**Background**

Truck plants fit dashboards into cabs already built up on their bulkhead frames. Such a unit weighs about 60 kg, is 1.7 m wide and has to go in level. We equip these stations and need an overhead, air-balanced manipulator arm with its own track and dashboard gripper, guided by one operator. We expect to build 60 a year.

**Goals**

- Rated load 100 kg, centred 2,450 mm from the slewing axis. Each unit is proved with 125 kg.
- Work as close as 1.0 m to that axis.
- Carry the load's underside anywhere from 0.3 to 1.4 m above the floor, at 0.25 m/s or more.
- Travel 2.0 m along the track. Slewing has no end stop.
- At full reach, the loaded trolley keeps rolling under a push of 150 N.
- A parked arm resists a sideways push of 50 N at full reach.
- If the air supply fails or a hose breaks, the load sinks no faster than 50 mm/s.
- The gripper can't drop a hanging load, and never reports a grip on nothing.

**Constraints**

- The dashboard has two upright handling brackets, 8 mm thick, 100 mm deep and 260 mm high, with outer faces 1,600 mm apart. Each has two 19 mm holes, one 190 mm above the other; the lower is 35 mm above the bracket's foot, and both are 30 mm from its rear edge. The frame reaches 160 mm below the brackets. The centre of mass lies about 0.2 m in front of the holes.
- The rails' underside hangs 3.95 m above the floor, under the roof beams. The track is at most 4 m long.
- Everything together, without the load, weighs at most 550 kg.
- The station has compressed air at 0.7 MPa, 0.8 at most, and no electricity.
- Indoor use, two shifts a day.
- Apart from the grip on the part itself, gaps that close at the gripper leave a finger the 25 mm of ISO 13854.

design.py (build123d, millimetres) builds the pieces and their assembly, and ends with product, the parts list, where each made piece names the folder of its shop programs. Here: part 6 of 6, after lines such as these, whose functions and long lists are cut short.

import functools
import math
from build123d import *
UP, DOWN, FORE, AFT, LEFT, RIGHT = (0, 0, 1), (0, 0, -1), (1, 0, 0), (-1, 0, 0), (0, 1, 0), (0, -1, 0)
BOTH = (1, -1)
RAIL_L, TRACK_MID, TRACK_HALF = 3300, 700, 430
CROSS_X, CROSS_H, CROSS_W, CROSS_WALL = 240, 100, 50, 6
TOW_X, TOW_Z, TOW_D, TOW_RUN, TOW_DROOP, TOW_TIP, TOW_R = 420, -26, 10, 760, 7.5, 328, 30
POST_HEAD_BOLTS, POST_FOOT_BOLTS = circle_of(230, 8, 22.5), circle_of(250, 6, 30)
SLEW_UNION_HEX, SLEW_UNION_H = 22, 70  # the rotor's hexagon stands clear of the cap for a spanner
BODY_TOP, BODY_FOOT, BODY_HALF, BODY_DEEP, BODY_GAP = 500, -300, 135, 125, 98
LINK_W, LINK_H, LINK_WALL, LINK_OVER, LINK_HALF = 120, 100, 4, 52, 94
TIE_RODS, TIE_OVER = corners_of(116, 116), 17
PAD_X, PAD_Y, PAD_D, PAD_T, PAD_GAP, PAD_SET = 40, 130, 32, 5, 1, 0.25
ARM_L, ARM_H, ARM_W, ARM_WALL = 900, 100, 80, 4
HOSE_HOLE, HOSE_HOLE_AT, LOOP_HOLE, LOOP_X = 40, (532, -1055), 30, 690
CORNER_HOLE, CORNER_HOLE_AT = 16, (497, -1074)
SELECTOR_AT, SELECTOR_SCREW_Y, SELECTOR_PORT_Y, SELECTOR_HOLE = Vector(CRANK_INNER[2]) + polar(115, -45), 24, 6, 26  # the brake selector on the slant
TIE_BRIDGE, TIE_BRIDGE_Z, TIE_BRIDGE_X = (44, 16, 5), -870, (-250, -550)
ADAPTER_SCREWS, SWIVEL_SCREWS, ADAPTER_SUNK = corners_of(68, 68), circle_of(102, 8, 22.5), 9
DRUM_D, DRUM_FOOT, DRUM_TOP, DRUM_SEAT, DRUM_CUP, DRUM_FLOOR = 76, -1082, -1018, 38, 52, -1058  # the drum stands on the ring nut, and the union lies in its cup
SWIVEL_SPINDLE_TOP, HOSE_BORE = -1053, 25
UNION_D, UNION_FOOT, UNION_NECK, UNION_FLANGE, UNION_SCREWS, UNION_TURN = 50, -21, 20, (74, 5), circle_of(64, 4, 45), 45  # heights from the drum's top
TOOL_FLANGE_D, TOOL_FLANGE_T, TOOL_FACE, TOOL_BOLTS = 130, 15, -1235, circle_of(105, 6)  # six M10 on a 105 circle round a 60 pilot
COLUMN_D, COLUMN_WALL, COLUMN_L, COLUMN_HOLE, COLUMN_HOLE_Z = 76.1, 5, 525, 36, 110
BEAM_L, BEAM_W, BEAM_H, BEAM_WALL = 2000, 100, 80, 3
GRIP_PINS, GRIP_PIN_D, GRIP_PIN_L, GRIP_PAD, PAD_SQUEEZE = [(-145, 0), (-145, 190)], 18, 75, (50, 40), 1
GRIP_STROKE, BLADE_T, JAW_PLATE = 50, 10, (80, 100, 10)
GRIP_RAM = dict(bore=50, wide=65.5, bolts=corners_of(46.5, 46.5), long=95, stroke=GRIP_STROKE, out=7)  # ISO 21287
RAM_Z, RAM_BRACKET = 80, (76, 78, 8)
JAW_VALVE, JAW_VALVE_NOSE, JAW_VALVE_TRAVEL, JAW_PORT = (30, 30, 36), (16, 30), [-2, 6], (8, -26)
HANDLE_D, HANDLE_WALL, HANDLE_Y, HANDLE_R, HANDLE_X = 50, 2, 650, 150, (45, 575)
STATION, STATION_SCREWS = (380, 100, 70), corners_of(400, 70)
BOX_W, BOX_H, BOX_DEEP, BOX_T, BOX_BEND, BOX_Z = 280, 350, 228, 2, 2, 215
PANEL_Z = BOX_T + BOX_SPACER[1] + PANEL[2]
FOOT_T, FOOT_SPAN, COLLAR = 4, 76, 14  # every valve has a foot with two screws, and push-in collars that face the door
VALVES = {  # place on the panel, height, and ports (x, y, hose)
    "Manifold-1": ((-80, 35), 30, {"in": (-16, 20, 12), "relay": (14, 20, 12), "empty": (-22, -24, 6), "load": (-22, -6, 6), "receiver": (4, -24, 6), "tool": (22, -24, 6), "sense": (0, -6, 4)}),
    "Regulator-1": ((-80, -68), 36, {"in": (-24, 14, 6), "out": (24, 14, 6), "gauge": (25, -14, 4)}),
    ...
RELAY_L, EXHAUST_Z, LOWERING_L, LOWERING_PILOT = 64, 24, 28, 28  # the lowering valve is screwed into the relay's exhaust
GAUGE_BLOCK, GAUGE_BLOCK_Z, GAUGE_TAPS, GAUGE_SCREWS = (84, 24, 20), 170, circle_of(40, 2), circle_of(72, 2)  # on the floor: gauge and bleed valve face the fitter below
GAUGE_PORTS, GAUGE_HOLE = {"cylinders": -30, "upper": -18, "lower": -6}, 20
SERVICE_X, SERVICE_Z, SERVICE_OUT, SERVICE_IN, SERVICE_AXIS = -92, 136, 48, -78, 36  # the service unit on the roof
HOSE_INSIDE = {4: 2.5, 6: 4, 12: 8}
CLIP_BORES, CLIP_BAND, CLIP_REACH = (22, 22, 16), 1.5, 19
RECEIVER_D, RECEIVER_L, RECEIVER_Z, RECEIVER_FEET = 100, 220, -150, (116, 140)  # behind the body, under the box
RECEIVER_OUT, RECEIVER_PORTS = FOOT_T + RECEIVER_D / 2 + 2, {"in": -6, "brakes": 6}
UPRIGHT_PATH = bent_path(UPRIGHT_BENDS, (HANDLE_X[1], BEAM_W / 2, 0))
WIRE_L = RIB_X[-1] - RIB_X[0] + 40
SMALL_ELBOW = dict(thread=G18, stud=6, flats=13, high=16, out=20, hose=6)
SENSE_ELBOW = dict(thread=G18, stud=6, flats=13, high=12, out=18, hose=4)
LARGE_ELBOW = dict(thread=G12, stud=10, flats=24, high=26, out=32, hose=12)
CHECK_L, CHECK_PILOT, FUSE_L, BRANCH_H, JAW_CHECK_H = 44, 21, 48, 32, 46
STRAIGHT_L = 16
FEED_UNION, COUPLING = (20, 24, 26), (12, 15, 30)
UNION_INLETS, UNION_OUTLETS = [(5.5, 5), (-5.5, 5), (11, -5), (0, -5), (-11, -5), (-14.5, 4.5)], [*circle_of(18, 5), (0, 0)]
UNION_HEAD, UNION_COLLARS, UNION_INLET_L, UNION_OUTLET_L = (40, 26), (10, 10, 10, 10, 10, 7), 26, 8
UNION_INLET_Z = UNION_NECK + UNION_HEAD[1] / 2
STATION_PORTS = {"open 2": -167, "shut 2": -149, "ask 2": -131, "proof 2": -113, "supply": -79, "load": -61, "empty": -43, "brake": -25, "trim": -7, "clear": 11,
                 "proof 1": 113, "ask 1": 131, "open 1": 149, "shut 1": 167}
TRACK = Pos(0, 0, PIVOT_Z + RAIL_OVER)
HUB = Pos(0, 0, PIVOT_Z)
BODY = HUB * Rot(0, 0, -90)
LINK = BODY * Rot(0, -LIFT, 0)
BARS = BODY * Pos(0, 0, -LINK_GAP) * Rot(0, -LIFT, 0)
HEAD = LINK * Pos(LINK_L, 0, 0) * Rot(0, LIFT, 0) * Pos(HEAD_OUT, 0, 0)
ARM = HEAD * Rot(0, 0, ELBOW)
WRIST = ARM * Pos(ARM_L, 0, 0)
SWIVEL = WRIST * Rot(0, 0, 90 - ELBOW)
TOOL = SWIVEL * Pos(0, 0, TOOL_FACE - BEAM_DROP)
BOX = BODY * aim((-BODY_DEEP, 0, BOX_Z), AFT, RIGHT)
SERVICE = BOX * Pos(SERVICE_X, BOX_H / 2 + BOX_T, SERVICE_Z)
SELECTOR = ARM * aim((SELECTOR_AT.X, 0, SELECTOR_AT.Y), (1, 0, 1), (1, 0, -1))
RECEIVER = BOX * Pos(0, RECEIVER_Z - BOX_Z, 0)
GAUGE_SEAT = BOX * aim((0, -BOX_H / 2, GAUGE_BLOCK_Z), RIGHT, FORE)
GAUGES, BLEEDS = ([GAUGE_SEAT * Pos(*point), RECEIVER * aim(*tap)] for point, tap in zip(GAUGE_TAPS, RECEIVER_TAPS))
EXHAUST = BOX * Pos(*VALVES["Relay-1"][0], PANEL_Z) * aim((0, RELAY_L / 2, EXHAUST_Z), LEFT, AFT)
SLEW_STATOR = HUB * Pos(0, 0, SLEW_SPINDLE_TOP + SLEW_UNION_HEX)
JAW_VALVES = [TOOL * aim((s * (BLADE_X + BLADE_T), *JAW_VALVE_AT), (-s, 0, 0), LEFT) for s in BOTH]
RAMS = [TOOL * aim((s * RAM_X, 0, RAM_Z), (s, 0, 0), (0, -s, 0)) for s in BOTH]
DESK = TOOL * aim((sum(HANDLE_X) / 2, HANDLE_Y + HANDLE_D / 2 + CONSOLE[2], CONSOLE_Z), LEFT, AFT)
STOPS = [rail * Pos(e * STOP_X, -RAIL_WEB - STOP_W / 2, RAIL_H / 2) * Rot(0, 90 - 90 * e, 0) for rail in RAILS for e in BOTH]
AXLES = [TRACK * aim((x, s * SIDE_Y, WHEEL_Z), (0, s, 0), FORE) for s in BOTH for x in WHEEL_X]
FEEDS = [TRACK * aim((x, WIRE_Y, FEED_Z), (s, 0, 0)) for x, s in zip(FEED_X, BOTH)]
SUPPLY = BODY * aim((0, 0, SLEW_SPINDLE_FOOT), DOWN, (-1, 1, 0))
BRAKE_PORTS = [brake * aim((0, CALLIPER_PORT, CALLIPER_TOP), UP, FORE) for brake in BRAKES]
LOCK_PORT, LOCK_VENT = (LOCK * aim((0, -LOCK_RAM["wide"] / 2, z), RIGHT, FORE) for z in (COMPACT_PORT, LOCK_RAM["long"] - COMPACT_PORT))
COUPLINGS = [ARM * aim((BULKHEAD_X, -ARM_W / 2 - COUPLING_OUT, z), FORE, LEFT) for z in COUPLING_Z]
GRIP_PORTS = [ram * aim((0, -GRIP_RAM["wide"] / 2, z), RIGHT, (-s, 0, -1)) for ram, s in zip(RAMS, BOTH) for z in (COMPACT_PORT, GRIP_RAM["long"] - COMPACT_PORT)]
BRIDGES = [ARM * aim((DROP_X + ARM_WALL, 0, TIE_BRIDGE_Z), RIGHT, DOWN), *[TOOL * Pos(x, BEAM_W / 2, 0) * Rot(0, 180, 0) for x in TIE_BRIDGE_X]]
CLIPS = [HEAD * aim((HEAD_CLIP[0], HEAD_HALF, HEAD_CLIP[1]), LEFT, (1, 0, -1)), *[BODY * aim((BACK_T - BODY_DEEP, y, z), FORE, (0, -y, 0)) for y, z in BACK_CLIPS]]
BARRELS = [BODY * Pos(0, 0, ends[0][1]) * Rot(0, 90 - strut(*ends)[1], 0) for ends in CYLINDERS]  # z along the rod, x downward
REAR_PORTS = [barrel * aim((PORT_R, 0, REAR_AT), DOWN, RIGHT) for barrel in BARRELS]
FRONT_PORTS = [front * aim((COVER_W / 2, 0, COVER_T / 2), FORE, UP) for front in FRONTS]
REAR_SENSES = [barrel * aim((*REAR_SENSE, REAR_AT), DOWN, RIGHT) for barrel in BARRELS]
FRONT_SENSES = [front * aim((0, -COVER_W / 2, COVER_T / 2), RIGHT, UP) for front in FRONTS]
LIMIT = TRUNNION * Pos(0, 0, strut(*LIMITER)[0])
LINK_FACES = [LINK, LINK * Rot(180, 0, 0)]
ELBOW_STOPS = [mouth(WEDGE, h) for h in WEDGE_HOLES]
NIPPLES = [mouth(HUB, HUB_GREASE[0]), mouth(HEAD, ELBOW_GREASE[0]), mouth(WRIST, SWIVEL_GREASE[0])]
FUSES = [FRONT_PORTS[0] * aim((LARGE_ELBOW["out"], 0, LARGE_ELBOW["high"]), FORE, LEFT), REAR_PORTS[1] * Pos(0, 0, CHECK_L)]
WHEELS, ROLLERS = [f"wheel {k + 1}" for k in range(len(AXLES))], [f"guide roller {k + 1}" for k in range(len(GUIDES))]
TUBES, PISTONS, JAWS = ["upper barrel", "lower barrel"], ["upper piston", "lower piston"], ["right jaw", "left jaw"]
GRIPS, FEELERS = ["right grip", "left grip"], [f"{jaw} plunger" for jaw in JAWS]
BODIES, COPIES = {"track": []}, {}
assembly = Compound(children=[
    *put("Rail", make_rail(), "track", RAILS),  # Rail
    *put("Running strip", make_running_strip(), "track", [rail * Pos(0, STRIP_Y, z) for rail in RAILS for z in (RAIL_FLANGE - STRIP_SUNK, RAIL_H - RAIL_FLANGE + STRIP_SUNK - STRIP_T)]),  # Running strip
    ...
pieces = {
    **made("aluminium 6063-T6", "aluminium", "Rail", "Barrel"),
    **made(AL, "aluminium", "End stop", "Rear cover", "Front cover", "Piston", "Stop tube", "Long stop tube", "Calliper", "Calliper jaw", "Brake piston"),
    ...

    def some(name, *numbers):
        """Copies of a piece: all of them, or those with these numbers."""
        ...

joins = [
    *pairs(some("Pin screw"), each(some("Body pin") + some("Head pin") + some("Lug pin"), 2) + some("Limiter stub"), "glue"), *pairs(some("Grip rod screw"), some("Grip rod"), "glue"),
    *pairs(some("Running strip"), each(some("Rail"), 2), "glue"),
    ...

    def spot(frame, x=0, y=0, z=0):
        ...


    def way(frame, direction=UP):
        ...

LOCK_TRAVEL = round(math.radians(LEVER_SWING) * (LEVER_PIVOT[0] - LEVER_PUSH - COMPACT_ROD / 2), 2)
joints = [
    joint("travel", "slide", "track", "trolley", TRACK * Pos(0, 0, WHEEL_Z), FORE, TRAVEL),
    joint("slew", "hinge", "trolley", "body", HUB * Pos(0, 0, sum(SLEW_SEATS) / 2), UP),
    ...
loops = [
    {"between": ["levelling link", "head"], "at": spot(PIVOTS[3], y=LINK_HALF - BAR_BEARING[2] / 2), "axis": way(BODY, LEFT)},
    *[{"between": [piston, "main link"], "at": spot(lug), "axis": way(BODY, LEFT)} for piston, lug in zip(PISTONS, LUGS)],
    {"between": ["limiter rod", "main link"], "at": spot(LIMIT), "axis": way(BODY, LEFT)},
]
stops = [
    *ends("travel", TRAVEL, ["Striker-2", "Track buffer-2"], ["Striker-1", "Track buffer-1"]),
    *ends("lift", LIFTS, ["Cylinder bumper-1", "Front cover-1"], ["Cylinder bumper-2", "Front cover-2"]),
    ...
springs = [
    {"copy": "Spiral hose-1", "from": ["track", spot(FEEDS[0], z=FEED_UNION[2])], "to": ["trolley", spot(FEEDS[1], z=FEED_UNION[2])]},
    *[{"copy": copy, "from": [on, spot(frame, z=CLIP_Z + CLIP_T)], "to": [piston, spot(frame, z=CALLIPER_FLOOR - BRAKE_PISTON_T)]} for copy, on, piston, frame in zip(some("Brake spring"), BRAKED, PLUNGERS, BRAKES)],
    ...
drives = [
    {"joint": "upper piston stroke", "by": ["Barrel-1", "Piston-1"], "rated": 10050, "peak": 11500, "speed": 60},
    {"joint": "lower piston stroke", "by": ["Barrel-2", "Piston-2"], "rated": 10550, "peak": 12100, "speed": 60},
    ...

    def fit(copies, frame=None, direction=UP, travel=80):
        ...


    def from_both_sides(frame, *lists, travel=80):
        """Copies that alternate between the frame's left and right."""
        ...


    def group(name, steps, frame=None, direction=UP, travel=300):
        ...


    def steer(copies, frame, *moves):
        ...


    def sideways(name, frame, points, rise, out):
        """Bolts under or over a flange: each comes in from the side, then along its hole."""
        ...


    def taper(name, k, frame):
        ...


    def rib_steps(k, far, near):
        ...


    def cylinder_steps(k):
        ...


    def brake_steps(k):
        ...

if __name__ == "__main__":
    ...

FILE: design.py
    track_steps = [
        fit(some("Rail")), fit(some("Running strip"), TRACK, FORE, RAIL_L), fit(some("Slot bar"), TRACK, FORE, RAIL_L),
        *rib_steps(1, "Wire arm-1", "Gusset-1"), *rib_steps(2, "Gusset-2", "Gusset-3"), *rib_steps(3, "Wire arm-2", "Gusset-4"),
        *[fit([copy for n, copy in enumerate(some("Hanger bolt")) if n // 4 % 2 == k], TRACK, side, 30) for k, side in enumerate((LEFT, RIGHT))],
    ]
    trolley_steps = [
        fit("Trolley side-1"), fit(some("Cross member"), TRACK, RIGHT), fit("Trolley side-2", TRACK, RIGHT), fit(some("Bolt pad", 1, 2, 3), TRACK, AFT), fit(some("Bolt pad", 4, 5, 6), TRACK, FORE),
        fit(some("Guide arm") + some("Stiffener"), TRACK, UP, 120), fit(some("Striker"), TRACK, UP, 120), fit(some("Tow block"), TRACK, DOWN), fit("Grommet-1", TRACK, FORE),
        *[step for k, axle in enumerate(AXLES, 1) for step in (
            fit(f"Axle-{k}", axle), fit(f"Axle nut-{k}", axle, DOWN),
            *group(f"wheel {k}", [fit(f"Wheel-{k}"), fit([f"Wheel bearing inner-{k}", f"Wheel bearing outer-{k}"], axle, DOWN)], axle), fit(f"Axle circlip-{k}", axle))],
        fit(some("Guide stud") + some("Guide roller"), TRACK, DOWN), fit(some("Guide nut"), TRACK),
        fit("Trolley plate-1", TRACK, DOWN), fit(some("Plate bolt"), TRACK, DOWN),
        *[steer(some("Plate nut")[k:k + 3], TRACK, (0, 0, 25), (x, 0, 0), (0, 0, 150)) for k, x in ((0, -60), (3, 60))],
    ]
    stop_steps = [step for k, stop in enumerate(STOPS, 1) for step in (
        *group(f"end stop {k}", [fit(f"End stop-{k}"), fit(f"Track buffer-{k}", stop, AFT)], stop, FORE), fit(some("End stop bolt", 2 * k - 1, 2 * k), stop, LEFT))]
    slew_steps = [
        fit("Slew hub-1"), fit("Slew flange-1", HUB), taper("Slew", 1, HUB), fit("Slew seal-1", HUB, DOWN), fit("Slew disc-1", HUB, DOWN), fit(some("Slew disc screw"), HUB, DOWN),
        fit("Slew spindle-1", HUB, DOWN, 300), taper("Slew", 2, HUB), fit("Slew tab washer-1", HUB), fit("Slew nut-1", HUB), fit("Hub cap-1", HUB), fit(some("Hub cap screw"), HUB),
        fit(["Slew union-1", "Slew union rotor-1"], HUB), fit("Grease nipple-1", NIPPLES[0]), fit("Sector buffer-1", HUB, DOWN, 30),
    ]
    body_steps = [
        fit("Top plate-1"),
        *[step for cheek, inward, first, *rest in (("Left cheek", RIGHT, 1, 5, 6), ("Right cheek", LEFT, 2, 3, 4))
          for step in group(cheek.lower(), [fit(f"{cheek}-1"), fit(f"Body weld nut-{first}", BODY, inward), fit(some("Body weld nut", *rest), BODY, FORE)], BODY, DOWN)],
        *from_both_sides(BODY, some("Pivot boss"), some("Jack block")),
        fit("Back plate-1", BODY, AFT), fit("Front tie-1", BODY, FORE), fit(["Inner fork plate-1", "Body ear-1"], BODY, FORE), fit("Outer fork plate-1", BODY, LEFT), fit("Fork end-1", BODY, FORE),
        fit("Brake lug-1", BODY),  # once the top plate is faced
        fit(["Hose clip-2", "Small hose clip-1"], BODY, FORE), fit(some("Hose clip screw", 2, 3), BODY, FORE),
    ]
    link_steps = [
        fit("Main link-1"), fit(some("Link boss") + some("Limiter stub"), LINK, LEFT, 200),
        *[step for k, face in enumerate(LINK_FACES, 1) for step in (fit(f"Saddle-{k}", face), fit(some("Lug", 2 * k - 1, 2 * k), face))],
        *from_both_sides(BODY, some("Link bearing inner"), some("Link bearing outer")),
    ]
    bar_steps = [
        fit("Bridge-1"), fit(some("Levelling bar"), BARS, DOWN), *from_both_sides(BODY, some("Bar eye")),
        *from_both_sides(BODY, some("Bar bearing inner"), some("Bar bearing outer")),
    ]
    head_steps = [
        fit("Elbow housing-1"), fit("Shelf-1", HEAD, DOWN), fit("Shelf-2", HEAD), fit("Head face-1", HEAD, AFT), fit(some("Head side"), HEAD, AFT), fit("Stop plate-1", HEAD, DOWN), fit("Stop wedge-1", HEAD, DOWN), fit("Brake lug-2", HEAD, LEFT),
        taper("Elbow", 1, HEAD), fit("Elbow seal-1", HEAD, DOWN), fit("Elbow spindle-1", HEAD, DOWN, 250), taper("Elbow", 2, HEAD),
        fit("Seal collar-1", HEAD), fit("Elbow seal-2", HEAD), fit("Elbow tab washer-1", HEAD), fit("Elbow nut-1", HEAD), fit("Grease nipple-2", NIPPLES[1]), fit("Hose clip-1", HEAD, LEFT), fit("Hose clip screw-1", HEAD, LEFT),
    ]
    limiter_steps = [
        fit("Trunnion-1", BODY, LEFT), fit("Keeper-1", BODY, LEFT), fit(some("Keeper screw"), BODY, LEFT), fit(["Limiter eye-1", "Limiter ball-1"], BODY, LEFT), fit("Limiter spacer-1", BODY, LEFT),
        fit("Limiter nut-1", BODY, LEFT), fit("Limiter rod-1", LIMIT, DOWN, 400), fit("Limiter nut-2", LIMIT, DOWN), fit("Limiter nut-3", LIMIT, DOWN),
    ]

    forearm_steps = [
        fit("Arm hub-1"), fit("Root tube-1", ARM, FORE), fit("Parking tail-1", ARM, AFT), fit("Arm flange-1", ARM),
        fit("Knee cheek-1", ARM, LEFT), fit(["Knee back-1", "Knee throat-1"], ARM, RIGHT), fit("Drop tube-1", ARM, DOWN), fit("Knee cheek-2", ARM, RIGHT),
        fit("Far crank cheek-1", ARM, LEFT), fit(["Crank floor-1", "Crank roof-1"], ARM, RIGHT), fit("Tie bridge-1", ARM, RIGHT),
        *group("near cheek", [fit("Near crank cheek-1"), fit(some("Crank weld nut"), ARM, LEFT)], ARM, RIGHT), fit("Bulkhead-1", ARM, RIGHT),
        fit("End plate-1", ARM, FORE), fit("Wrist block-1", ARM, FORE), fit(["Crank grommet-1", "Corner grommet-1"], ARM, RIGHT), fit("Loop grommet-1", ARM, DOWN),
        fit(some("Coupling"), ARM, FORE, 40), fit(some("Coupling nut"), ARM, AFT, 40), fit("Grab handle-1", ARM, RIGHT), fit(some("Grab handle screw"), ARM, RIGHT),
        fit(some("Tail screw"), ARM, DOWN), fit("Ear screw-1", ARM, RIGHT), fit("Ear nut-1", ARM, LEFT),
        *group("adapter", [fit("Swivel adapter-1"), fit("Swivel seal-2", ARM)], ARM, DOWN), fit(some("Adapter screw"), ARM, DOWN),
        *group("swivel", [fit("Swivel housing-1"), taper("Swivel", 1, ARM), fit("Swivel seal-1", ARM, DOWN), fit("Swivel spindle-1", ARM, DOWN, 250), taper("Swivel", 2, ARM),
                          fit("Swivel tab washer-1", ARM), fit("Swivel nut-1", ARM), fit("Drum key-1", SWIVEL, FORE)], ARM, DOWN),
        *sideways("Swivel screw", WRIST, SWIVEL_SCREWS, -40, 150), fit("Grease nipple-3", NIPPLES[2]), fit("Brake drum-1", ARM, UP, 120), fit("Drum circlip-1", ARM),
        fit("Lever spring-1", ARM, RIGHT), *group("brake shoe", [fit("Shoe plate-1"), fit("Brake shoe-1", ARM, LEFT)], ARM, RIGHT), fit("Brake lever-1", ARM, RIGHT), fit("Lever pin-1", ARM, UP, 100),
        fit(["Lock cylinder-1", "Lock rod-1"], ARM, RIGHT), fit(some("Lock screw") + some("Lock cap"), ARM, RIGHT), fit(["Lock breather-1", "Lock fitting-1"], ARM, DOWN),
    ]
    tool_steps = [
        fit("Beam-1"), fit(["Column-1", *some("Ram bracket")], TOOL, UP, 120), fit("Tool flange-1", TOOL), fit(some("Tie bridge", 2, 3), TOOL, LEFT),
        fit(some("Way pad") + some("Nest arm"), TOOL, RIGHT), fit(some("Nest"), TOOL, RIGHT),
        *[fit(copy, TOOL, LEFT) for copy in ("Handle bow-1", "Rail cap-1", "Top rail-1", "Rail cap-2", "Console-1", "Handle upright-1")], fit("Upright plug-1", TOOL, UPRIGHT_PATH % 1),
        fit("Column plug-1", TOOL, DOWN), fit(some("Rest pad"), TOOL, RIGHT),
        *[step for k, ram in enumerate(RAMS, 1) for step in (
            fit(f"Beam plug-{k}", ram), fit([f"Way-{k}", f"Carriage-{k}"], TOOL, RIGHT),
            {**fit(f"Way screw-{3 * k - 2}", TOOL, RIGHT), "aside": {f"Carriage-{k}": [55 * v for v in way(ram)]}},
            {**fit(some("Way screw", 3 * k - 1, 3 * k), TOOL, RIGHT), "aside": {f"Carriage-{k}": [-25 * v for v in way(ram)]}},
            fit([f"Grip cylinder-{k}", f"Grip rod-{k}"], TOOL), fit(some("Grip cylinder screw", *range(4 * k - 3, 4 * k + 1)), ram, DOWN), fit([f"Grip elbow-{k}", f"Jaw check valve-{k}"], TOOL),
            *group(f"jaw {k}", [fit(f"Jaw arm-{k}"), fit(f"Jaw plate-{k}", ram), fit(some("Grip pin", 2 * k - 1, 2 * k), ram, DOWN), fit(some("Grip nut", 2 * k - 1, 2 * k), ram),
                                fit([f"Jaw valve-{k}", f"Jaw plunger-{k}"], ram), fit(f"Jaw valve nut-{k}", ram, DOWN), fit(some("Grip pad", 2 * k - 1, 2 * k), ram, DOWN)], TOOL, RIGHT),
            fit(some("Jaw screw", *range(4 * k - 3, 4 * k + 1)), TOOL, RIGHT), fit(f"Grip rod spacer-{k}", TOOL, LEFT), fit(f"Grip rod screw-{k}", ram))],
        fit("Button box-1", DESK), fit(some("Button box screw"), DESK),
    ]
    order = [
        *track_steps, *group("trolley", trolley_steps, TRACK, AFT, 1800), *stop_steps,
        *group("tow arm", [fit("Tow arm-1"), fit("Tow eye-1", TRACK, AFT), fit("Feed union-2", TRACK, AFT), fit("Feed union nut-2", TRACK, FORE)], TRACK, LEFT, 800), fit(some("Tow arm screw"), TRACK, FORE, 20),
        fit("Span wire-1", TRACK, FORE, WIRE_L), fit(["Span wire nut-1", "Feed union-1"], TRACK, FORE), fit(["Span wire nut-2", "Feed union nut-1"], TRACK, AFT),
        {**fit("Spiral hose-1"), "in_place": "wound"},  # it comes coiled, and is screwed onto the span wire turn by turn
        *group("post", [fit("Post-1"), fit("Post head-1", TRACK), fit("Post foot-1", TRACK, DOWN)], TRACK, DOWN), *sideways("Post bolt", TRACK, POST_HEAD_BOLTS, -80, 400),
        *group("slew unit", slew_steps, HUB, DOWN), *sideways("Slew flange bolt", HUB, POST_FOOT_BOLTS, -70, 200),
        *group("body", body_steps, BODY, DOWN), fit(some("Spindle bolt") + some("Supply elbow"), BODY, DOWN), *brake_steps(1),
        *group("main link", link_steps, LINK, FORE), fit(some("Thrust ring", 1, 2), LINK, AFT, 70),
        *group("levelling link", bar_steps, BARS, AFT)[:1], fit("@levelling link", BODY, DOWN, 500), *from_both_sides(BODY, some("Link spacer")),
        *from_both_sides(BODY, some("Adjuster")), fit(some("Body pin"), BODY, RIGHT, 320), *from_both_sides(BODY, some("Adjuster screw")),
        *[step for k in range(1, 5) for step in group(f"jack {k}", [fit(f"Jack screw-{k}"), fit(f"Jack nut-{k}", BODY, (AFT, FORE)[k > 2])], BODY, (FORE, AFT)[k > 2], 45)],
        *group("head", head_steps, HEAD, FORE), fit(some("Thrust ring", 5, 6), HEAD, AFT, 200), fit(some("Thrust ring", 3, 4), HEAD), fit(some("Head pin"), HEAD, LEFT, 250),
        *cylinder_steps(1), steer(["@cylinder 1"], BARRELS[0], (-70, 0, 0), (0, 0, 200), (0, -500, 0)), *cylinder_steps(2), fit("@cylinder 2", BODY, DOWN, 400),
        *[steer([copy], BODY, (0, 0, -110), (230, -s * 10, 0), (0, s * 300, 0)) for copy, s in zip(some("Anchor spacer"), BOTH)], fit(some("Anchor spacer", 3, 4), BODY, DOWN), fit(some("Anchor pin"), BODY, RIGHT, 300), fit(some("Lug pin"), BODY, RIGHT),
        *limiter_steps, *from_both_sides(BODY, some("End washer"), some("Pin cap"), travel=30), *from_both_sides(BODY, some("Pin screw"), travel=30),
        *[fit([copy for n, copy in enumerate(some("Pin cap screw")) if n // 4 % 2 == k], BODY, side) for k, side in enumerate((LEFT, RIGHT))],
        fit("Elbow disc-1", HEAD, DOWN), *[fit(copy, frame, UP, 30) for copy, frame in zip(some("Elbow buffer"), ELBOW_STOPS)], *group("forearm", forearm_steps, ARM, DOWN), fit(some("Elbow bolt"), ARM, DOWN, 200),
        fit("Elbow hood-1", HEAD, FORE, 200), fit(some("Hood screw"), HEAD, FORE), *brake_steps(2),
        *group("tool", tool_steps, TOOL, DOWN), *sideways("Tool bolt", SWIVEL, TOOL_BOLTS, -40, 150),
        # The tool's hoses are pushed up through the spindle and plugged into the union above the wrist; it is then lowered into the drum.
        *group("tool union", [fit(["Tool union-1", "Tool union rotor-1"])], ARM), fit(some("Tool union screw"), ARM),
        *group("box", [fit("Box shell-1"), fit("Box roof-1", BODY), fit("Box floor-1", BODY, DOWN), fit(some("Door nut", 1, 2), BOX, AFT), fit(some("Door nut", 3, 4), BOX, FORE)], BOX),
        fit("Floor grommet-1", BODY, DOWN), fit("Receiver-1", BOX), fit(some("Receiver screw"), BOX), fit("Gauge-2", GAUGES[1]), fit("Bleed valve-2", BLEEDS[1]),
        fit(some("Window edging"), BOX, UP, 300), fit(some("Panel spacer"), BOX, UP, 300),
        *group("valves", [fit("Valve panel-1"), *group("relay", [fit("Relay-1"), fit("Lowering valve-1", EXHAUST)], BOX), fit([copy for copy in VALVES if copy != "Relay-1"], BOX), fit(some("Valve screw"), BOX)], BOX),
        fit(some("Box bolt"), BOX, UP, 300), fit("Gauge block-1", BOX), fit(some("Gauge block screw"), GAUGE_SEAT), fit(["Gauge-1", "Bleed valve-1"], GAUGE_SEAT),
        fit("Service unit-1", BODY), fit(some("Service unit screw"), BODY), steer(some("Service unit nut"), BOX, (0, -15, 0), (0, 0, 250)),
        fit(some("Door washer", 1, 2), BOX, FORE), fit(some("Door washer", 3, 4), BOX, AFT), fit("Box door-1", BOX), fit(some("Door screw", 1, 2), BOX, FORE), fit(some("Door screw", 3, 4), BOX, AFT),
        fit("Brake selector-1", SELECTOR), fit(some("Brake selector screw"), SELECTOR), *from_both_sides(ARM, some("Hand hole plug"), travel=30), fit("Hub plug-1", ARM, DOWN),
        {**fit([copy for copy in BODIES["tool"] if copy.startswith("Dashboard")], TOOL, RIGHT, 300),  # with the jaws open
         "aside": {copy: [s * GRIP_STROKE, 0, 0] for s, jaw, feeler in zip(BOTH, JAWS, FEELERS) for copy in BODIES[jaw] + BODIES[feeler]}},
    ]

    # ======== Air. There is no electric part.
    # Supply, 0.7 MPa: feed union - coiled hose - slew union - spindle bore - service unit - manifold.
    # Balance: the manifold feeds the "empty" regulator (0.32 MPa) and the "load" regulator (0.43 MPa for the dashboard, 0.50 for 100 kg). The selector passes one of them
    #   through the reservoir's inlet orifice to the relay's pilot, and the relay holds that pressure under the lower piston and in front of the upper one.
    #   Up and down, or a broken trim hose, shift the reservoir by 0.02 to 0.04 MPa at either setting: 115 to 230 N, against 66 N of seal friction.
    # Signals: the button box gives "load" only as long as both jaw valves feel the part's brackets, "empty" as long as neither does, and both while two hands ask for release.
    #   The logic block passes them to the selector, where "empty" is dominant.
    # Lock: "run" is load OR empty. The safety valve passes it while the manifold is 0.05 MPa above the load regulator's outlet, and so holds open the check valves
    #   in the cylinders' ports and the relay's blocking valve. Stop, a sagging supply, jaws that disagree or a broken signal hose trap the air that carries the load.
    # Brakes: "brake" is a line of its own, through both brake selectors. The brakes are off only while it is live AND the lock is open; the lift floats with them on or off.
    #   They are applied by air. The receiver, behind its check valve, feeds nothing else, so a broken or leaking tool hose leaves their reserve whole.
    # Set-down: release shuts the lowering valve in the relay's exhaust, which opens again 2 s after it. Through its bypass a hanging load sinks at 0.1 m/s, and the cylinders
    #   keep their pressure. Only a supported load lets it fall, in about 3 s, to within 0.02 MPa (110 N) of the empty setting. The release valve then passes
    #   the cylinders' own air as "clear", and only this opens the jaws. A piloted check valve in each grip cylinder keeps its jaw shut without air.
    # Hose break: an air fuse on each check valve shuts at 9 l/s. Lowering at 0.3 m/s takes 5 l/s from a cylinder, and an open hose would take 40.
    #   A broken sense hose lets the arm sink at 20 mm/s through the orifices in the covers' fittings, and gives no "clear".
    # Service: the gauge and the bleed valve under the box reach both cylinders inside their check valves. The receiver has its own gauge, and a bleed valve that drains it.

    def port(copy, frame, point, out):
        return {"on": copy, "by": "fitting", "at": spot(frame, *point), "out": way(frame, out)}

    def valve(copy, name):
        (x, y), high, ports = VALVES[copy]
        return port(copy, BOX, (x + ports[name][0], y + ports[name][1], PANEL_Z + high + COLLAR), UP)

    def elbow(copy, frame, size, over=0):
        return port(copy, frame, (size["out"], 0, size["high"] + over), FORE)

    def station(name):
        return port("Button box-1", DESK, (-STATION_PORTS[name], -STATION[1] / 2 - COLLAR, STATION[2] / 2), RIGHT)

    def receiver(name):
        return port("Receiver-1", RECEIVER, (RECEIVER_PORTS[name], RECEIVER_L / 2 + COLLAR, RECEIVER_OUT), LEFT)

    def floor_way(name):
        """Where a hose of the receiver passes the box's floor."""
        return RECEIVER_PORTS[name], -BOX_H / 2, RECEIVER_OUT

    def gauge_block(name):
        return port("Gauge block-1", GAUGE_SEAT, (GAUGE_PORTS[name], 0, -GAUGE_BLOCK[2] - COLLAR), DOWN)

    def selector(side):
        return port("Brake selector-1", SELECTOR, (0, side * SELECTOR_PORT_Y, -COLLAR), DOWN)

    def coupling(name, side):
        k = COUPLED.index(name)
        return port(f"Coupling-{k + 1}", COUPLINGS[k], (0, 0, side * COUPLING[2]), (0, 0, side))

    def union_inlet(name):
        y, z = UNION_INLETS[SIGNALS.index(name)]
        return port("Tool union-1", WRIST, (-UNION_INLET_L, y, DRUM_TOP + UNION_INLET_Z + z), AFT)

    def jaw_ends(k):
        """Both ends of the four hoses of a jaw."""
        return {**{name: station(f"{name} {k}") for name in JAW_HOSES},
                "open end": elbow(f"Grip elbow-{k}", GRIP_PORTS[2 * k - 2], SMALL_ELBOW), "shut end": elbow(f"Jaw check valve-{k}", GRIP_PORTS[2 * k - 1], SMALL_ELBOW),
                **{name: port(f"Jaw valve-{k}", JAW_VALVES[k - 1], (JAW_VALVE[0] / 2 + COLLAR, s * JAW_PORT[0], JAW_PORT[1]), FORE) for name, s in zip(("ask end", "proof end"), BOTH)}}

    def fuse(k):
        return port(f"Air fuse-{k}", FUSES[k - 1], (0, 0, FUSE_L), UP)

    def fork(frame, point, along):
        return {"at": spot(frame, *point), "along": way(frame, along)}

    def tie(copy, frame, point, along):
        return {"tie": copy, **fork(frame, point, along)}

    def clip(k):
        return {"by": [*some("Hose clip"), "Small hose clip-1"][k], **fork(CLIPS[k], (CLIP_REACH, 0, CLIP_BORES[k] / 2 + CLIP_BAND + 0.1), LEFT)}

    def bridge(k, d):
        return tie(f"Tie bridge-{k}", BRIDGES[k - 1], (0, TIE_BRIDGE[1] + d / 2, 0), FORE)

    def led(frame, *points):
        return [spot(frame, *point) for point in points]

    def hose(d, start, end):
        return {"kind": f"black PU hose {d}x{HOSE_INSIDE[d]}", "d": d, "from": start, "to": end}

    def bundle(sizes):
        return [hose(d, name, f"{name} end") for name, d in sizes.items()]

    def harness(name, after, ends, holds, runs, cables):
        return {"name": name, "after": after, "ends": ends, "holds": holds, "runs": runs, "cables": cables}

    def line(name, d, start, end, length, points, after="Service unit screw-1"):
        return harness(name, after, {"a": start, "b": end}, {}, [["a", length, *points, "b"]], [hose(d, "a", "b")])

    def jumper(name, start, end, length, top):
        """An arch between two valves of the panel."""
        return line(name, VALVES[start[0]][2][start[1]][2], valve(*start), valve(*end), length, led(BOX, top))

    COUPLED = ("supply", "load", "empty", "brake")
    SIGNALS = (*COUPLED, "trim", "clear")  # the last two share the swivel brake's conduit
    SIGNAL_HOSES, JAW_HOSES = {**dict.fromkeys(SIGNALS, 6), "clear": 4}, {"open": 6, "shut": 6, "ask": 4, "proof": 4}
    BAR_SIDE, BOW_X = (LINK_HALF + 11, 20), HANDLE_X[0]

    harnesses = [
        harness("Track feed", "Slew flange bolt-1",
                {"a": port("Feed union-2", FEEDS[1], (0, 0, -FEED_UNION[2]), DOWN), "b": port("Slew union-1", SLEW_STATOR, (0, 0, SLEW_UNION_H), UP)},
                {"tip": tie("Tow arm-1", TRACK, (TOW_X, 290, TOW_Z - 11), RIGHT), "root": tie("Tow arm-1", TRACK, (TOW_X, 160, TOW_Z - 11), RIGHT)},
                [["a", 495, *led(TRACK, (486, 685, -70), (432, 430, -46)), "tip", 131, "root", 719, *led(TRACK, (360, 30, 20), (CROSS_X, 0, 52), (80, 0, 40), (0, 0, -60)), "b"]], [hose(12, "a", "b")]),
        line("Supply", 12, elbow("Supply elbow-1", SUPPLY, LARGE_ELBOW), port("Service unit-1", SERVICE, (0, SERVICE_AXIS, SERVICE_IN), DOWN), 185, led(BODY, (-BODY_DEEP, 76, 436))),
        line("Filtered air", 12, port("Service unit-1", SERVICE, (0, -COLLAR, SERVICE_OUT), RIGHT), valve("Manifold-1", "in"), 200, led(BOX, (-94, 80, 160))),
        jumper("Relay feed", ("Manifold-1", "relay"), ("Relay-1", "in"), 225, (0, 51, 150)),
        jumper("Empty feed", ("Manifold-1", "empty"), ("Regulator-1", "in"), 130, (-103, -22, 110)),
        jumper("Load feed", ("Manifold-1", "load"), ("Regulator-2", "in"), 225, (-110, -38, 135)),
        jumper("Empty pressure", ("Regulator-1", "out"), ("Selector-1", "empty"), 165, (0, -45, 100)),
        jumper("Load pressure", ("Regulator-2", "out"), ("Selector-1", "load"), 175, (10, -108, 100)),
        jumper("Chosen pressure", ("Selector-1", "out"), ("Reservoir-1", "in"), 170, (88, -92, 164)),
        jumper("Relay pilot", ("Reservoir-1", "out"), ("Relay-1", "pilot"), 205, (72, -50, 180)),
        jumper("Supply sense", ("Manifold-1", "sense"), ("Safety valve-1", "sense"), 115, (-82, 60, 98)),
        jumper("Load reference", ("Regulator-2", "gauge"), ("Safety valve-1", "reference"), 350, (-95, -25, 160)),
        jumper("Empty reference", ("Regulator-1", "gauge"), ("Release valve-1", "reference"), 145, (-63, -56, 118)),
        jumper("Relay block", ("Safety valve-1", "relay"), ("Relay-1", "block"), 210, (0, 72, 112)),
        jumper("Run", ("Logic block-1", "run"), ("Safety valve-1", "run"), 195, (0, 35, 92)),
        jumper("Lock open", ("Safety valve-1", "open"), ("Logic block-1", "open"), 260, (-10, 40, 128)),
        jumper("Load pilot", ("Logic block-1", "load pilot"), ("Selector-1", "load pilot"), 85, (90, -52, 92)),
        jumper("Empty pilot", ("Logic block-1", "empty pilot"), ("Selector-1", "empty pilot"), 85, (103, -52, 92)),
        jumper("Brake pilot", ("Logic block-1", "brakes"), ("Brake valve-1", "pilot"), 220, (124, 50, 120)),
        jumper("Load down", ("Release valve-1", "light"), ("Logic block-1", "light"), 155, (0, -24, 92)),
        line("Lowering pilot", 4, valve("Logic block-1", "fast"), port("Lowering valve-1", EXHAUST, (0, LOWERING_PILOT, LOWERING_L / 2), LEFT), 155, led(BOX, (116, 15, 100), (112, 62, 104))),
        line("Cylinder pressure", 4, gauge_block("cylinders"), valve("Release valve-1", "cylinders"), 200, led(BOX, (-62, -65, 150))),
        line("Receiver feed", 6, valve("Manifold-1", "receiver"), receiver("in"), 355, led(BOX, (-50, -25, 135), (-28, -110, 100), floor_way("in"))),
        line("Brake feed", 6, receiver("brakes"), valve("Brake valve-1", "in"), 410, led(BOX, floor_way("brakes"), (28, -100, 70), (30, 40, 105))),
        line("Slew brake", 6, valve("Brake valve-1", "slew"), elbow("Brake elbow-1", BRAKE_PORTS[0], SMALL_ELBOW), 595,
             led(BOX, (30, 122, 95), (-15, 110, 10)) + led(BODY, (-85, 25, 380), (-BODY_DEEP, 45, 448), (-150, 100, 465), (-100, 148, 480))),
        harness("Upper cylinder", "Service unit screw-1",
                {"a": valve("Relay-1", "upper"), "b": fuse(1),
                 "c": valve("Safety valve-1", "upper"), "d": elbow("Upper check valve-1", FRONT_PORTS[0], LARGE_ELBOW, CHECK_PILOT),
                 "e": gauge_block("upper"), "f": elbow("Sense elbow-1", FRONT_SENSES[0], SENSE_ELBOW)},
                {"rear": tie("Tie rod-4", BARRELS[0] * Pos(*TIE_RODS[3]), (0, -14, 320), UP), "front": tie("Tie rod-4", BARRELS[0] * Pos(*TIE_RODS[3]), (-14, 0, 460), UP)},
                [["a", 835, *led(BOX, (58, 80, 165), (14, 85, 10)), *led(BODY, (0, -60, 290)), *led(BARRELS[0], (-20, -88, 140)), "rear", 143, "front", 202, "b"],
                 ["c", 640, *led(BOX, (-35, 85, 90), (-8, 60, 10)), *led(BODY, (0, -45, 285)), *led(BARRELS[0], (-5, -84, 140)), "rear"], ["front", 252, "d"],
                 ["e", 825, *led(BOX, (-32, -60, 190), (-34, 20, 120), (-16, 40, 10)), *led(BODY, (0, -36, 282)), *led(BARRELS[0], (5, -84, 140)), "rear"], ["front", 268, *led(BARRELS[0], (-58, -82, 560)), "f"]],
                [hose(12, "a", "b"), hose(4, "c", "d"), hose(4, "e", "f")]),
        harness("Lower cylinder", "Service unit screw-1",
                {"a": valve("Relay-1", "lower"), "b": fuse(2),
                 "c": valve("Safety valve-1", "lower"), "d": port("Lower check valve-1", REAR_PORTS[1], (CHECK_PILOT, 0, CHECK_L), UP),
                 "e": gauge_block("lower"), "f": port("Sense fitting-1", REAR_SENSES[1], (0, 0, STRAIGHT_L), UP)}, {"clip": clip(2)},
                [["a", 625, *led(BOX, (60, 5, 160), (14, -20, 20)), *led(BODY, (-75, -35, 120)), "clip", 350, *led(BODY, (-90, -45, -295)), "b"],
                 ["c", 565, *led(BOX, (-35, 45, 100), (-2, -18, 20)), *led(BODY, (-90, -25, 120)), "clip"], ["clip", 352, *led(BODY, (-85, -50, -290)), "d"],
                 ["e", 485, *led(BOX, (6, -95, 140), (14, -88, 20)), *led(BODY, (-95, -35, 70)), "clip"], ["clip", 375, *led(BODY, (-75, -62, -285), (0, -50, -295)), "f"]],
                [hose(12, "a", "b"), hose(4, "c", "d"), hose(4, "e", "f")]),
        harness("Arm", "Service unit screw-1",
                {"supply": valve("Manifold-1", "tool"), **{name: valve("Logic block-1", name) for name in ("load", "empty", "brake", "clear")}, "trim": valve("Reservoir-1", "trim"),
                 "elbow": valve("Brake valve-1", "elbow"), "wrist": valve("Brake valve-1", "wrist"),
                 "brake end": selector(1), "elbow end": elbow("Brake elbow-2", BRAKE_PORTS[1], SMALL_ELBOW), "wrist end": port("Lock fitting-1", LOCK_PORT, (0, 0, STRAIGHT_L), UP),
                 "trim end": union_inlet("trim"), "clear end": union_inlet("clear"), **{f"{name} end": coupling(name, -1) for name in COUPLED[:3]}},
                {"box": fork(BOX, (-8, -72, 110), DOWN), "body": clip(1), "bar 1": tie("Levelling bar-1", BARS, (400, *BAR_SIDE), FORE), "bar 2": tie("Levelling bar-1", BARS, (700, *BAR_SIDE), FORE),
                 "bar 3": tie("Levelling bar-1", BARS, (1000, *BAR_SIDE), FORE), "head": clip(0), "crank": bridge(1, 19), "loop": fork(ARM, (790, -100, -1165), (0.3, -0.2, 1))},
                [*[[name, length, *led(BOX, top), "box"] for name, length, top in (("supply", 210, (-30, -28, 165)), ("load", 185, (34, -52, 155)), ("empty", 215, (34, -44, 168)), ("brake", 240, (34, -34, 180)),
                                                                                   ("clear", 280, (48, -30, 195)), ("trim", 195, (35, -102, 190)), ("elbow", 380, (35, 25, 215)), ("wrist", 410, (50, 25, 225)))],
                 {"via": ["box", 300, *led(BODY, (-BODY_DEEP, 10, 140), (-75, 35, 80)), "body", 630, *led(BODY, (-80, 55, -100), (0, 55, -118)), *led(BARS, (140, 62, 40), (270, 88, 46)), "bar 1",
                          301, "bar 2", 301, "bar 3", 420, *led(HEAD, (-390, 125, -205)), "head",
                          1480, *led(HEAD, (-130, 122, 5), (-50, 55, 35), (0, 0, -60), (0, 0, -280)), *led(ARM, (60, 0, -355), (280, 0, -365), (385, 0, -480)), "crank"], "cover": "sleeve"},
                 ["head", 380, *led(HEAD, (-150, 145, -60), (10, 165, -110), (35, 155, -190)), "elbow end"],
                 {"via": ["crank", 720, *led(ARM, (430, 22, -1000), (620, 14, -1050), (LOOP_X, 0, -1108), (678, -12, -1170), (718, -60, -1216)), "loop"], "cover": "conduit 16"},
                 ["loop", 78, "wrist end"], ["loop", 305, *led(ARM, (781, -90, -1085), (781, -80, -1010), (805, -35, -984)), "trim end"],
                 ["loop", 320, *led(ARM, (776, -97, -1085), (776, -88, -1005), (805, -42, -974)), "clear end"],
                 ["crank", 220, *led(ARM, (430, 6, -975)), "brake end"],
                 *[["crank", 360, *led(ARM, (450, -8, -1015), (HOSE_HOLE_AT[0], -ARM_W / 2, HOSE_HOLE_AT[1] + z)), f"{name} end"] for name, z in zip(COUPLED, (7, 0, -7))]],
                bundle({**SIGNAL_HOSES, "elbow": 6, "wrist": 6})),
        line("Brake selector", 6, selector(-1), coupling("brake", -1), 240, led(ARM, (478, -8, -1030), (CORNER_HOLE_AT[0], -ARM_W / 2, CORNER_HOLE_AT[1]))),  # plugged before the selector is screwed down
        harness("Wrist", "Tool union screw-1",
                {**{name: coupling(name, 1) for name in COUPLED}, **{f"{name} end": union_inlet(name) for name in COUPLED}},
                {"low": fork(ARM, (720, -58, -1012), (1, 0.2, 1.2)), "high": fork(ARM, (820, -8, -968), (1, 0.3, -0.2))},
                [*[[name, length, "low"] for name, length in zip(COUPLED, (63, 72, 86, 105))],
                 {"via": ["low", 132, *led(ARM, (765, -36, -972)), "high"], "cover": "sleeve"},
                 *[["high", length, f"{name} end"] for name, length in zip(COUPLED, (60, 58, 65, 62))]],
                bundle(dict.fromkeys(COUPLED, 6))),
        harness("Tool feed", "Tool bolt-1",
                {**{name: port("Tool union rotor-1", SWIVEL, (x, y, DRUM_TOP + UNION_FOOT - UNION_OUTLET_L), DOWN) for name, (x, y) in zip(SIGNALS, UNION_OUTLETS)}, **{f"{name} end": station(name) for name in SIGNALS}},
                {"spindle": fork(SWIVEL, (0, 0, SWIVEL_SPINDLE_TOP - 70), DOWN), "desk": fork(TOOL, (267, 715, 210), UP),
                 **{name: {**tie("Handle bow-1", TOOL, (BOW_X + 34, y, 0), LEFT), "after": "Tool union screw-1"} for name, y in (("bow 1", 300), ("bow 2", 470))}},
                [*[[name, 77, "spindle"] for name in SIGNALS], {"via": ["spindle", 890, *led(TOOL, (0, -15, 230), (0, 36, BEAM_H / 2 + COLUMN_HOLE_Z), (65, 180, 60)), "bow 1", 171, "bow 2", 435, *led(TOOL, (190, 670, 60)), "desk"], "cover": "sleeve"},
                 *[["desk", length, f"{name} end"] for name, length in zip(SIGNALS, (105, 100, 98, 100, 105, 116))]],
                bundle(SIGNAL_HOSES)),
        harness("Left jaw", "Button box screw-1", jaw_ends(2),
                {"desk": fork(TOOL, (170, 715, 202), DOWN), "bow 1": tie("Handle bow-1", TOOL, (BOW_X, 430, 33), RIGHT), "bow 2": tie("Handle bow-1", TOOL, (BOW_X, 230, 33), RIGHT),
                 "beam 1": bridge(2, 14), "beam 2": bridge(3, 14)},
                [*[[name, 108, "desk"] for name in JAW_HOSES],
                 {"via": ["desk", 386, *led(TOOL, (125, 640, 100)), "bow 1", 201, "bow 2",
                          380, *led(TOOL, (-30, 110, 30)), "beam 1", 301, "beam 2"], "cover": "sleeve"},
                 ["beam 2", 225, "open end"], ["beam 2", 295, "shut end"],
                 *[["beam 2", 550, *led(TOOL, (-800, 95, z - 30), (-895, 20, z)), name] for name, z in (("ask end", 85), ("proof end", 100))]],
                bundle(JAW_HOSES)),
        harness("Right jaw", "Button box screw-1", jaw_ends(1),
                {"desk": fork(TOOL, (450, 715, 202), DOWN), "upright 1": tie("Handle upright-1", TOOL, (HANDLE_X[1], 480, 32), RIGHT), "upright 2": tie("Handle upright-1", TOOL, (HANDLE_X[1], 220, 32), RIGHT)},
                [*[[name, 108, "desk"] for name in JAW_HOSES], {"via": ["desk", 358, *led(TOOL, (510, 660, 90)), "upright 1", 261, "upright 2"], "cover": "sleeve"},
                 ["upright 2", 282, "open end"], ["upright 2", 335, "shut end"],
                 *[["upright 2", 575, *led(TOOL, (660, 130, z - 40), (820, 105, z - 15), (895, 10, z)), name] for name, z in (("ask end", 100), ("proof end", 85))]],
                bundle(JAW_HOSES)),
        *[line(f"{side} jaw pilot", 4, port(f"Grip elbow-{k}", GRIP_PORTS[2 * k - 2], (0, 0, BRANCH_H), UP), port(f"Jaw check valve-{k}", GRIP_PORTS[2 * k - 1], (0, 0, JAW_CHECK_H), UP),
               135, led(RAMS[k - 1], (0, -115, GRIP_RAM["long"] / 2)), "Button box screw-1") for k, side in ((1, "Right"), (2, "Left"))],
    ]

    product = {
        "name": "Overhead pneumatic balancing manipulator with dashboard gripper",
        "yearly": 60,
        "pieces": pieces, "bodies": BODIES, "joins": joins, "joints": joints, "loops": loops, "stops": stops, "springs": springs, "drives": drives,
        "couples": [{"follows": wheel, "drive": "travel", "between": [f"Wheel-{k + 1}", f"Running strip-{1 + k // 4 * 2}"], "friction": True} for k, wheel in enumerate(WHEELS)],
        "followers": [{"joint": "brake lever", "between": ["Brake lever-1", "Lock rod-1"], "toward": -1}, {"joint": "brake shoe", "between": ["Shoe plate-1", "Brake lever-1"], "pushed": True}],
        "tools": [{"on": "Beam-1", "at": spot(TOOL, 0, GRIP_PINS[0][0], RAM_Z), "payload_kg": 100}],
        "order": order, "harnesses": harnesses,
        "stands": False, "mounted": some("Rib"),  # the ribs are clamped under the building's beams
        "carries": [{"on": some("Grip pin"), "newtons": 981}],
        "spec": {"grams": 549000,
                 "loads": [{"in": barrel, "bar": 8} for barrel in some("Barrel")],
                 "flows": [{"of": "air", "bar": 7, "bore": 7, "in": spot(SLEW_STATOR, z=SLEW_UNION_H - 6), "out": spot(SUPPLY, LARGE_ELBOW["out"] - 4, 0, LARGE_ELBOW["high"])}]},
        "show": [
            {"move": {"slew brake": PAD_GAP, "elbow brake": PAD_GAP, "swivel brake": LOCK_TRAVEL, **dict.fromkeys(GRIPS, GRIP_STROKE), **dict.fromkeys(FEELERS, JAW_VALVE_TRAVEL[1])}, "seconds": 1},
            {"move": {"slew brake": 0, "elbow brake": 0, "swivel brake": 0, **dict.fromkeys(GRIPS + FEELERS, 0)}, "seconds": 1},
            {"move": {"lift": 11, "elbow": -60, "swivel": 60}, "seconds": 1.6},
            {"move": {"travel": 1300, "slew": 45, "lift": 6, "elbow": -120, "swivel": 30}, "seconds": 2},
            {"move": {"travel": 0, "slew": 0, "lift": 0, "elbow": 0, "swivel": 0}, "seconds": 2},
        ],
    }
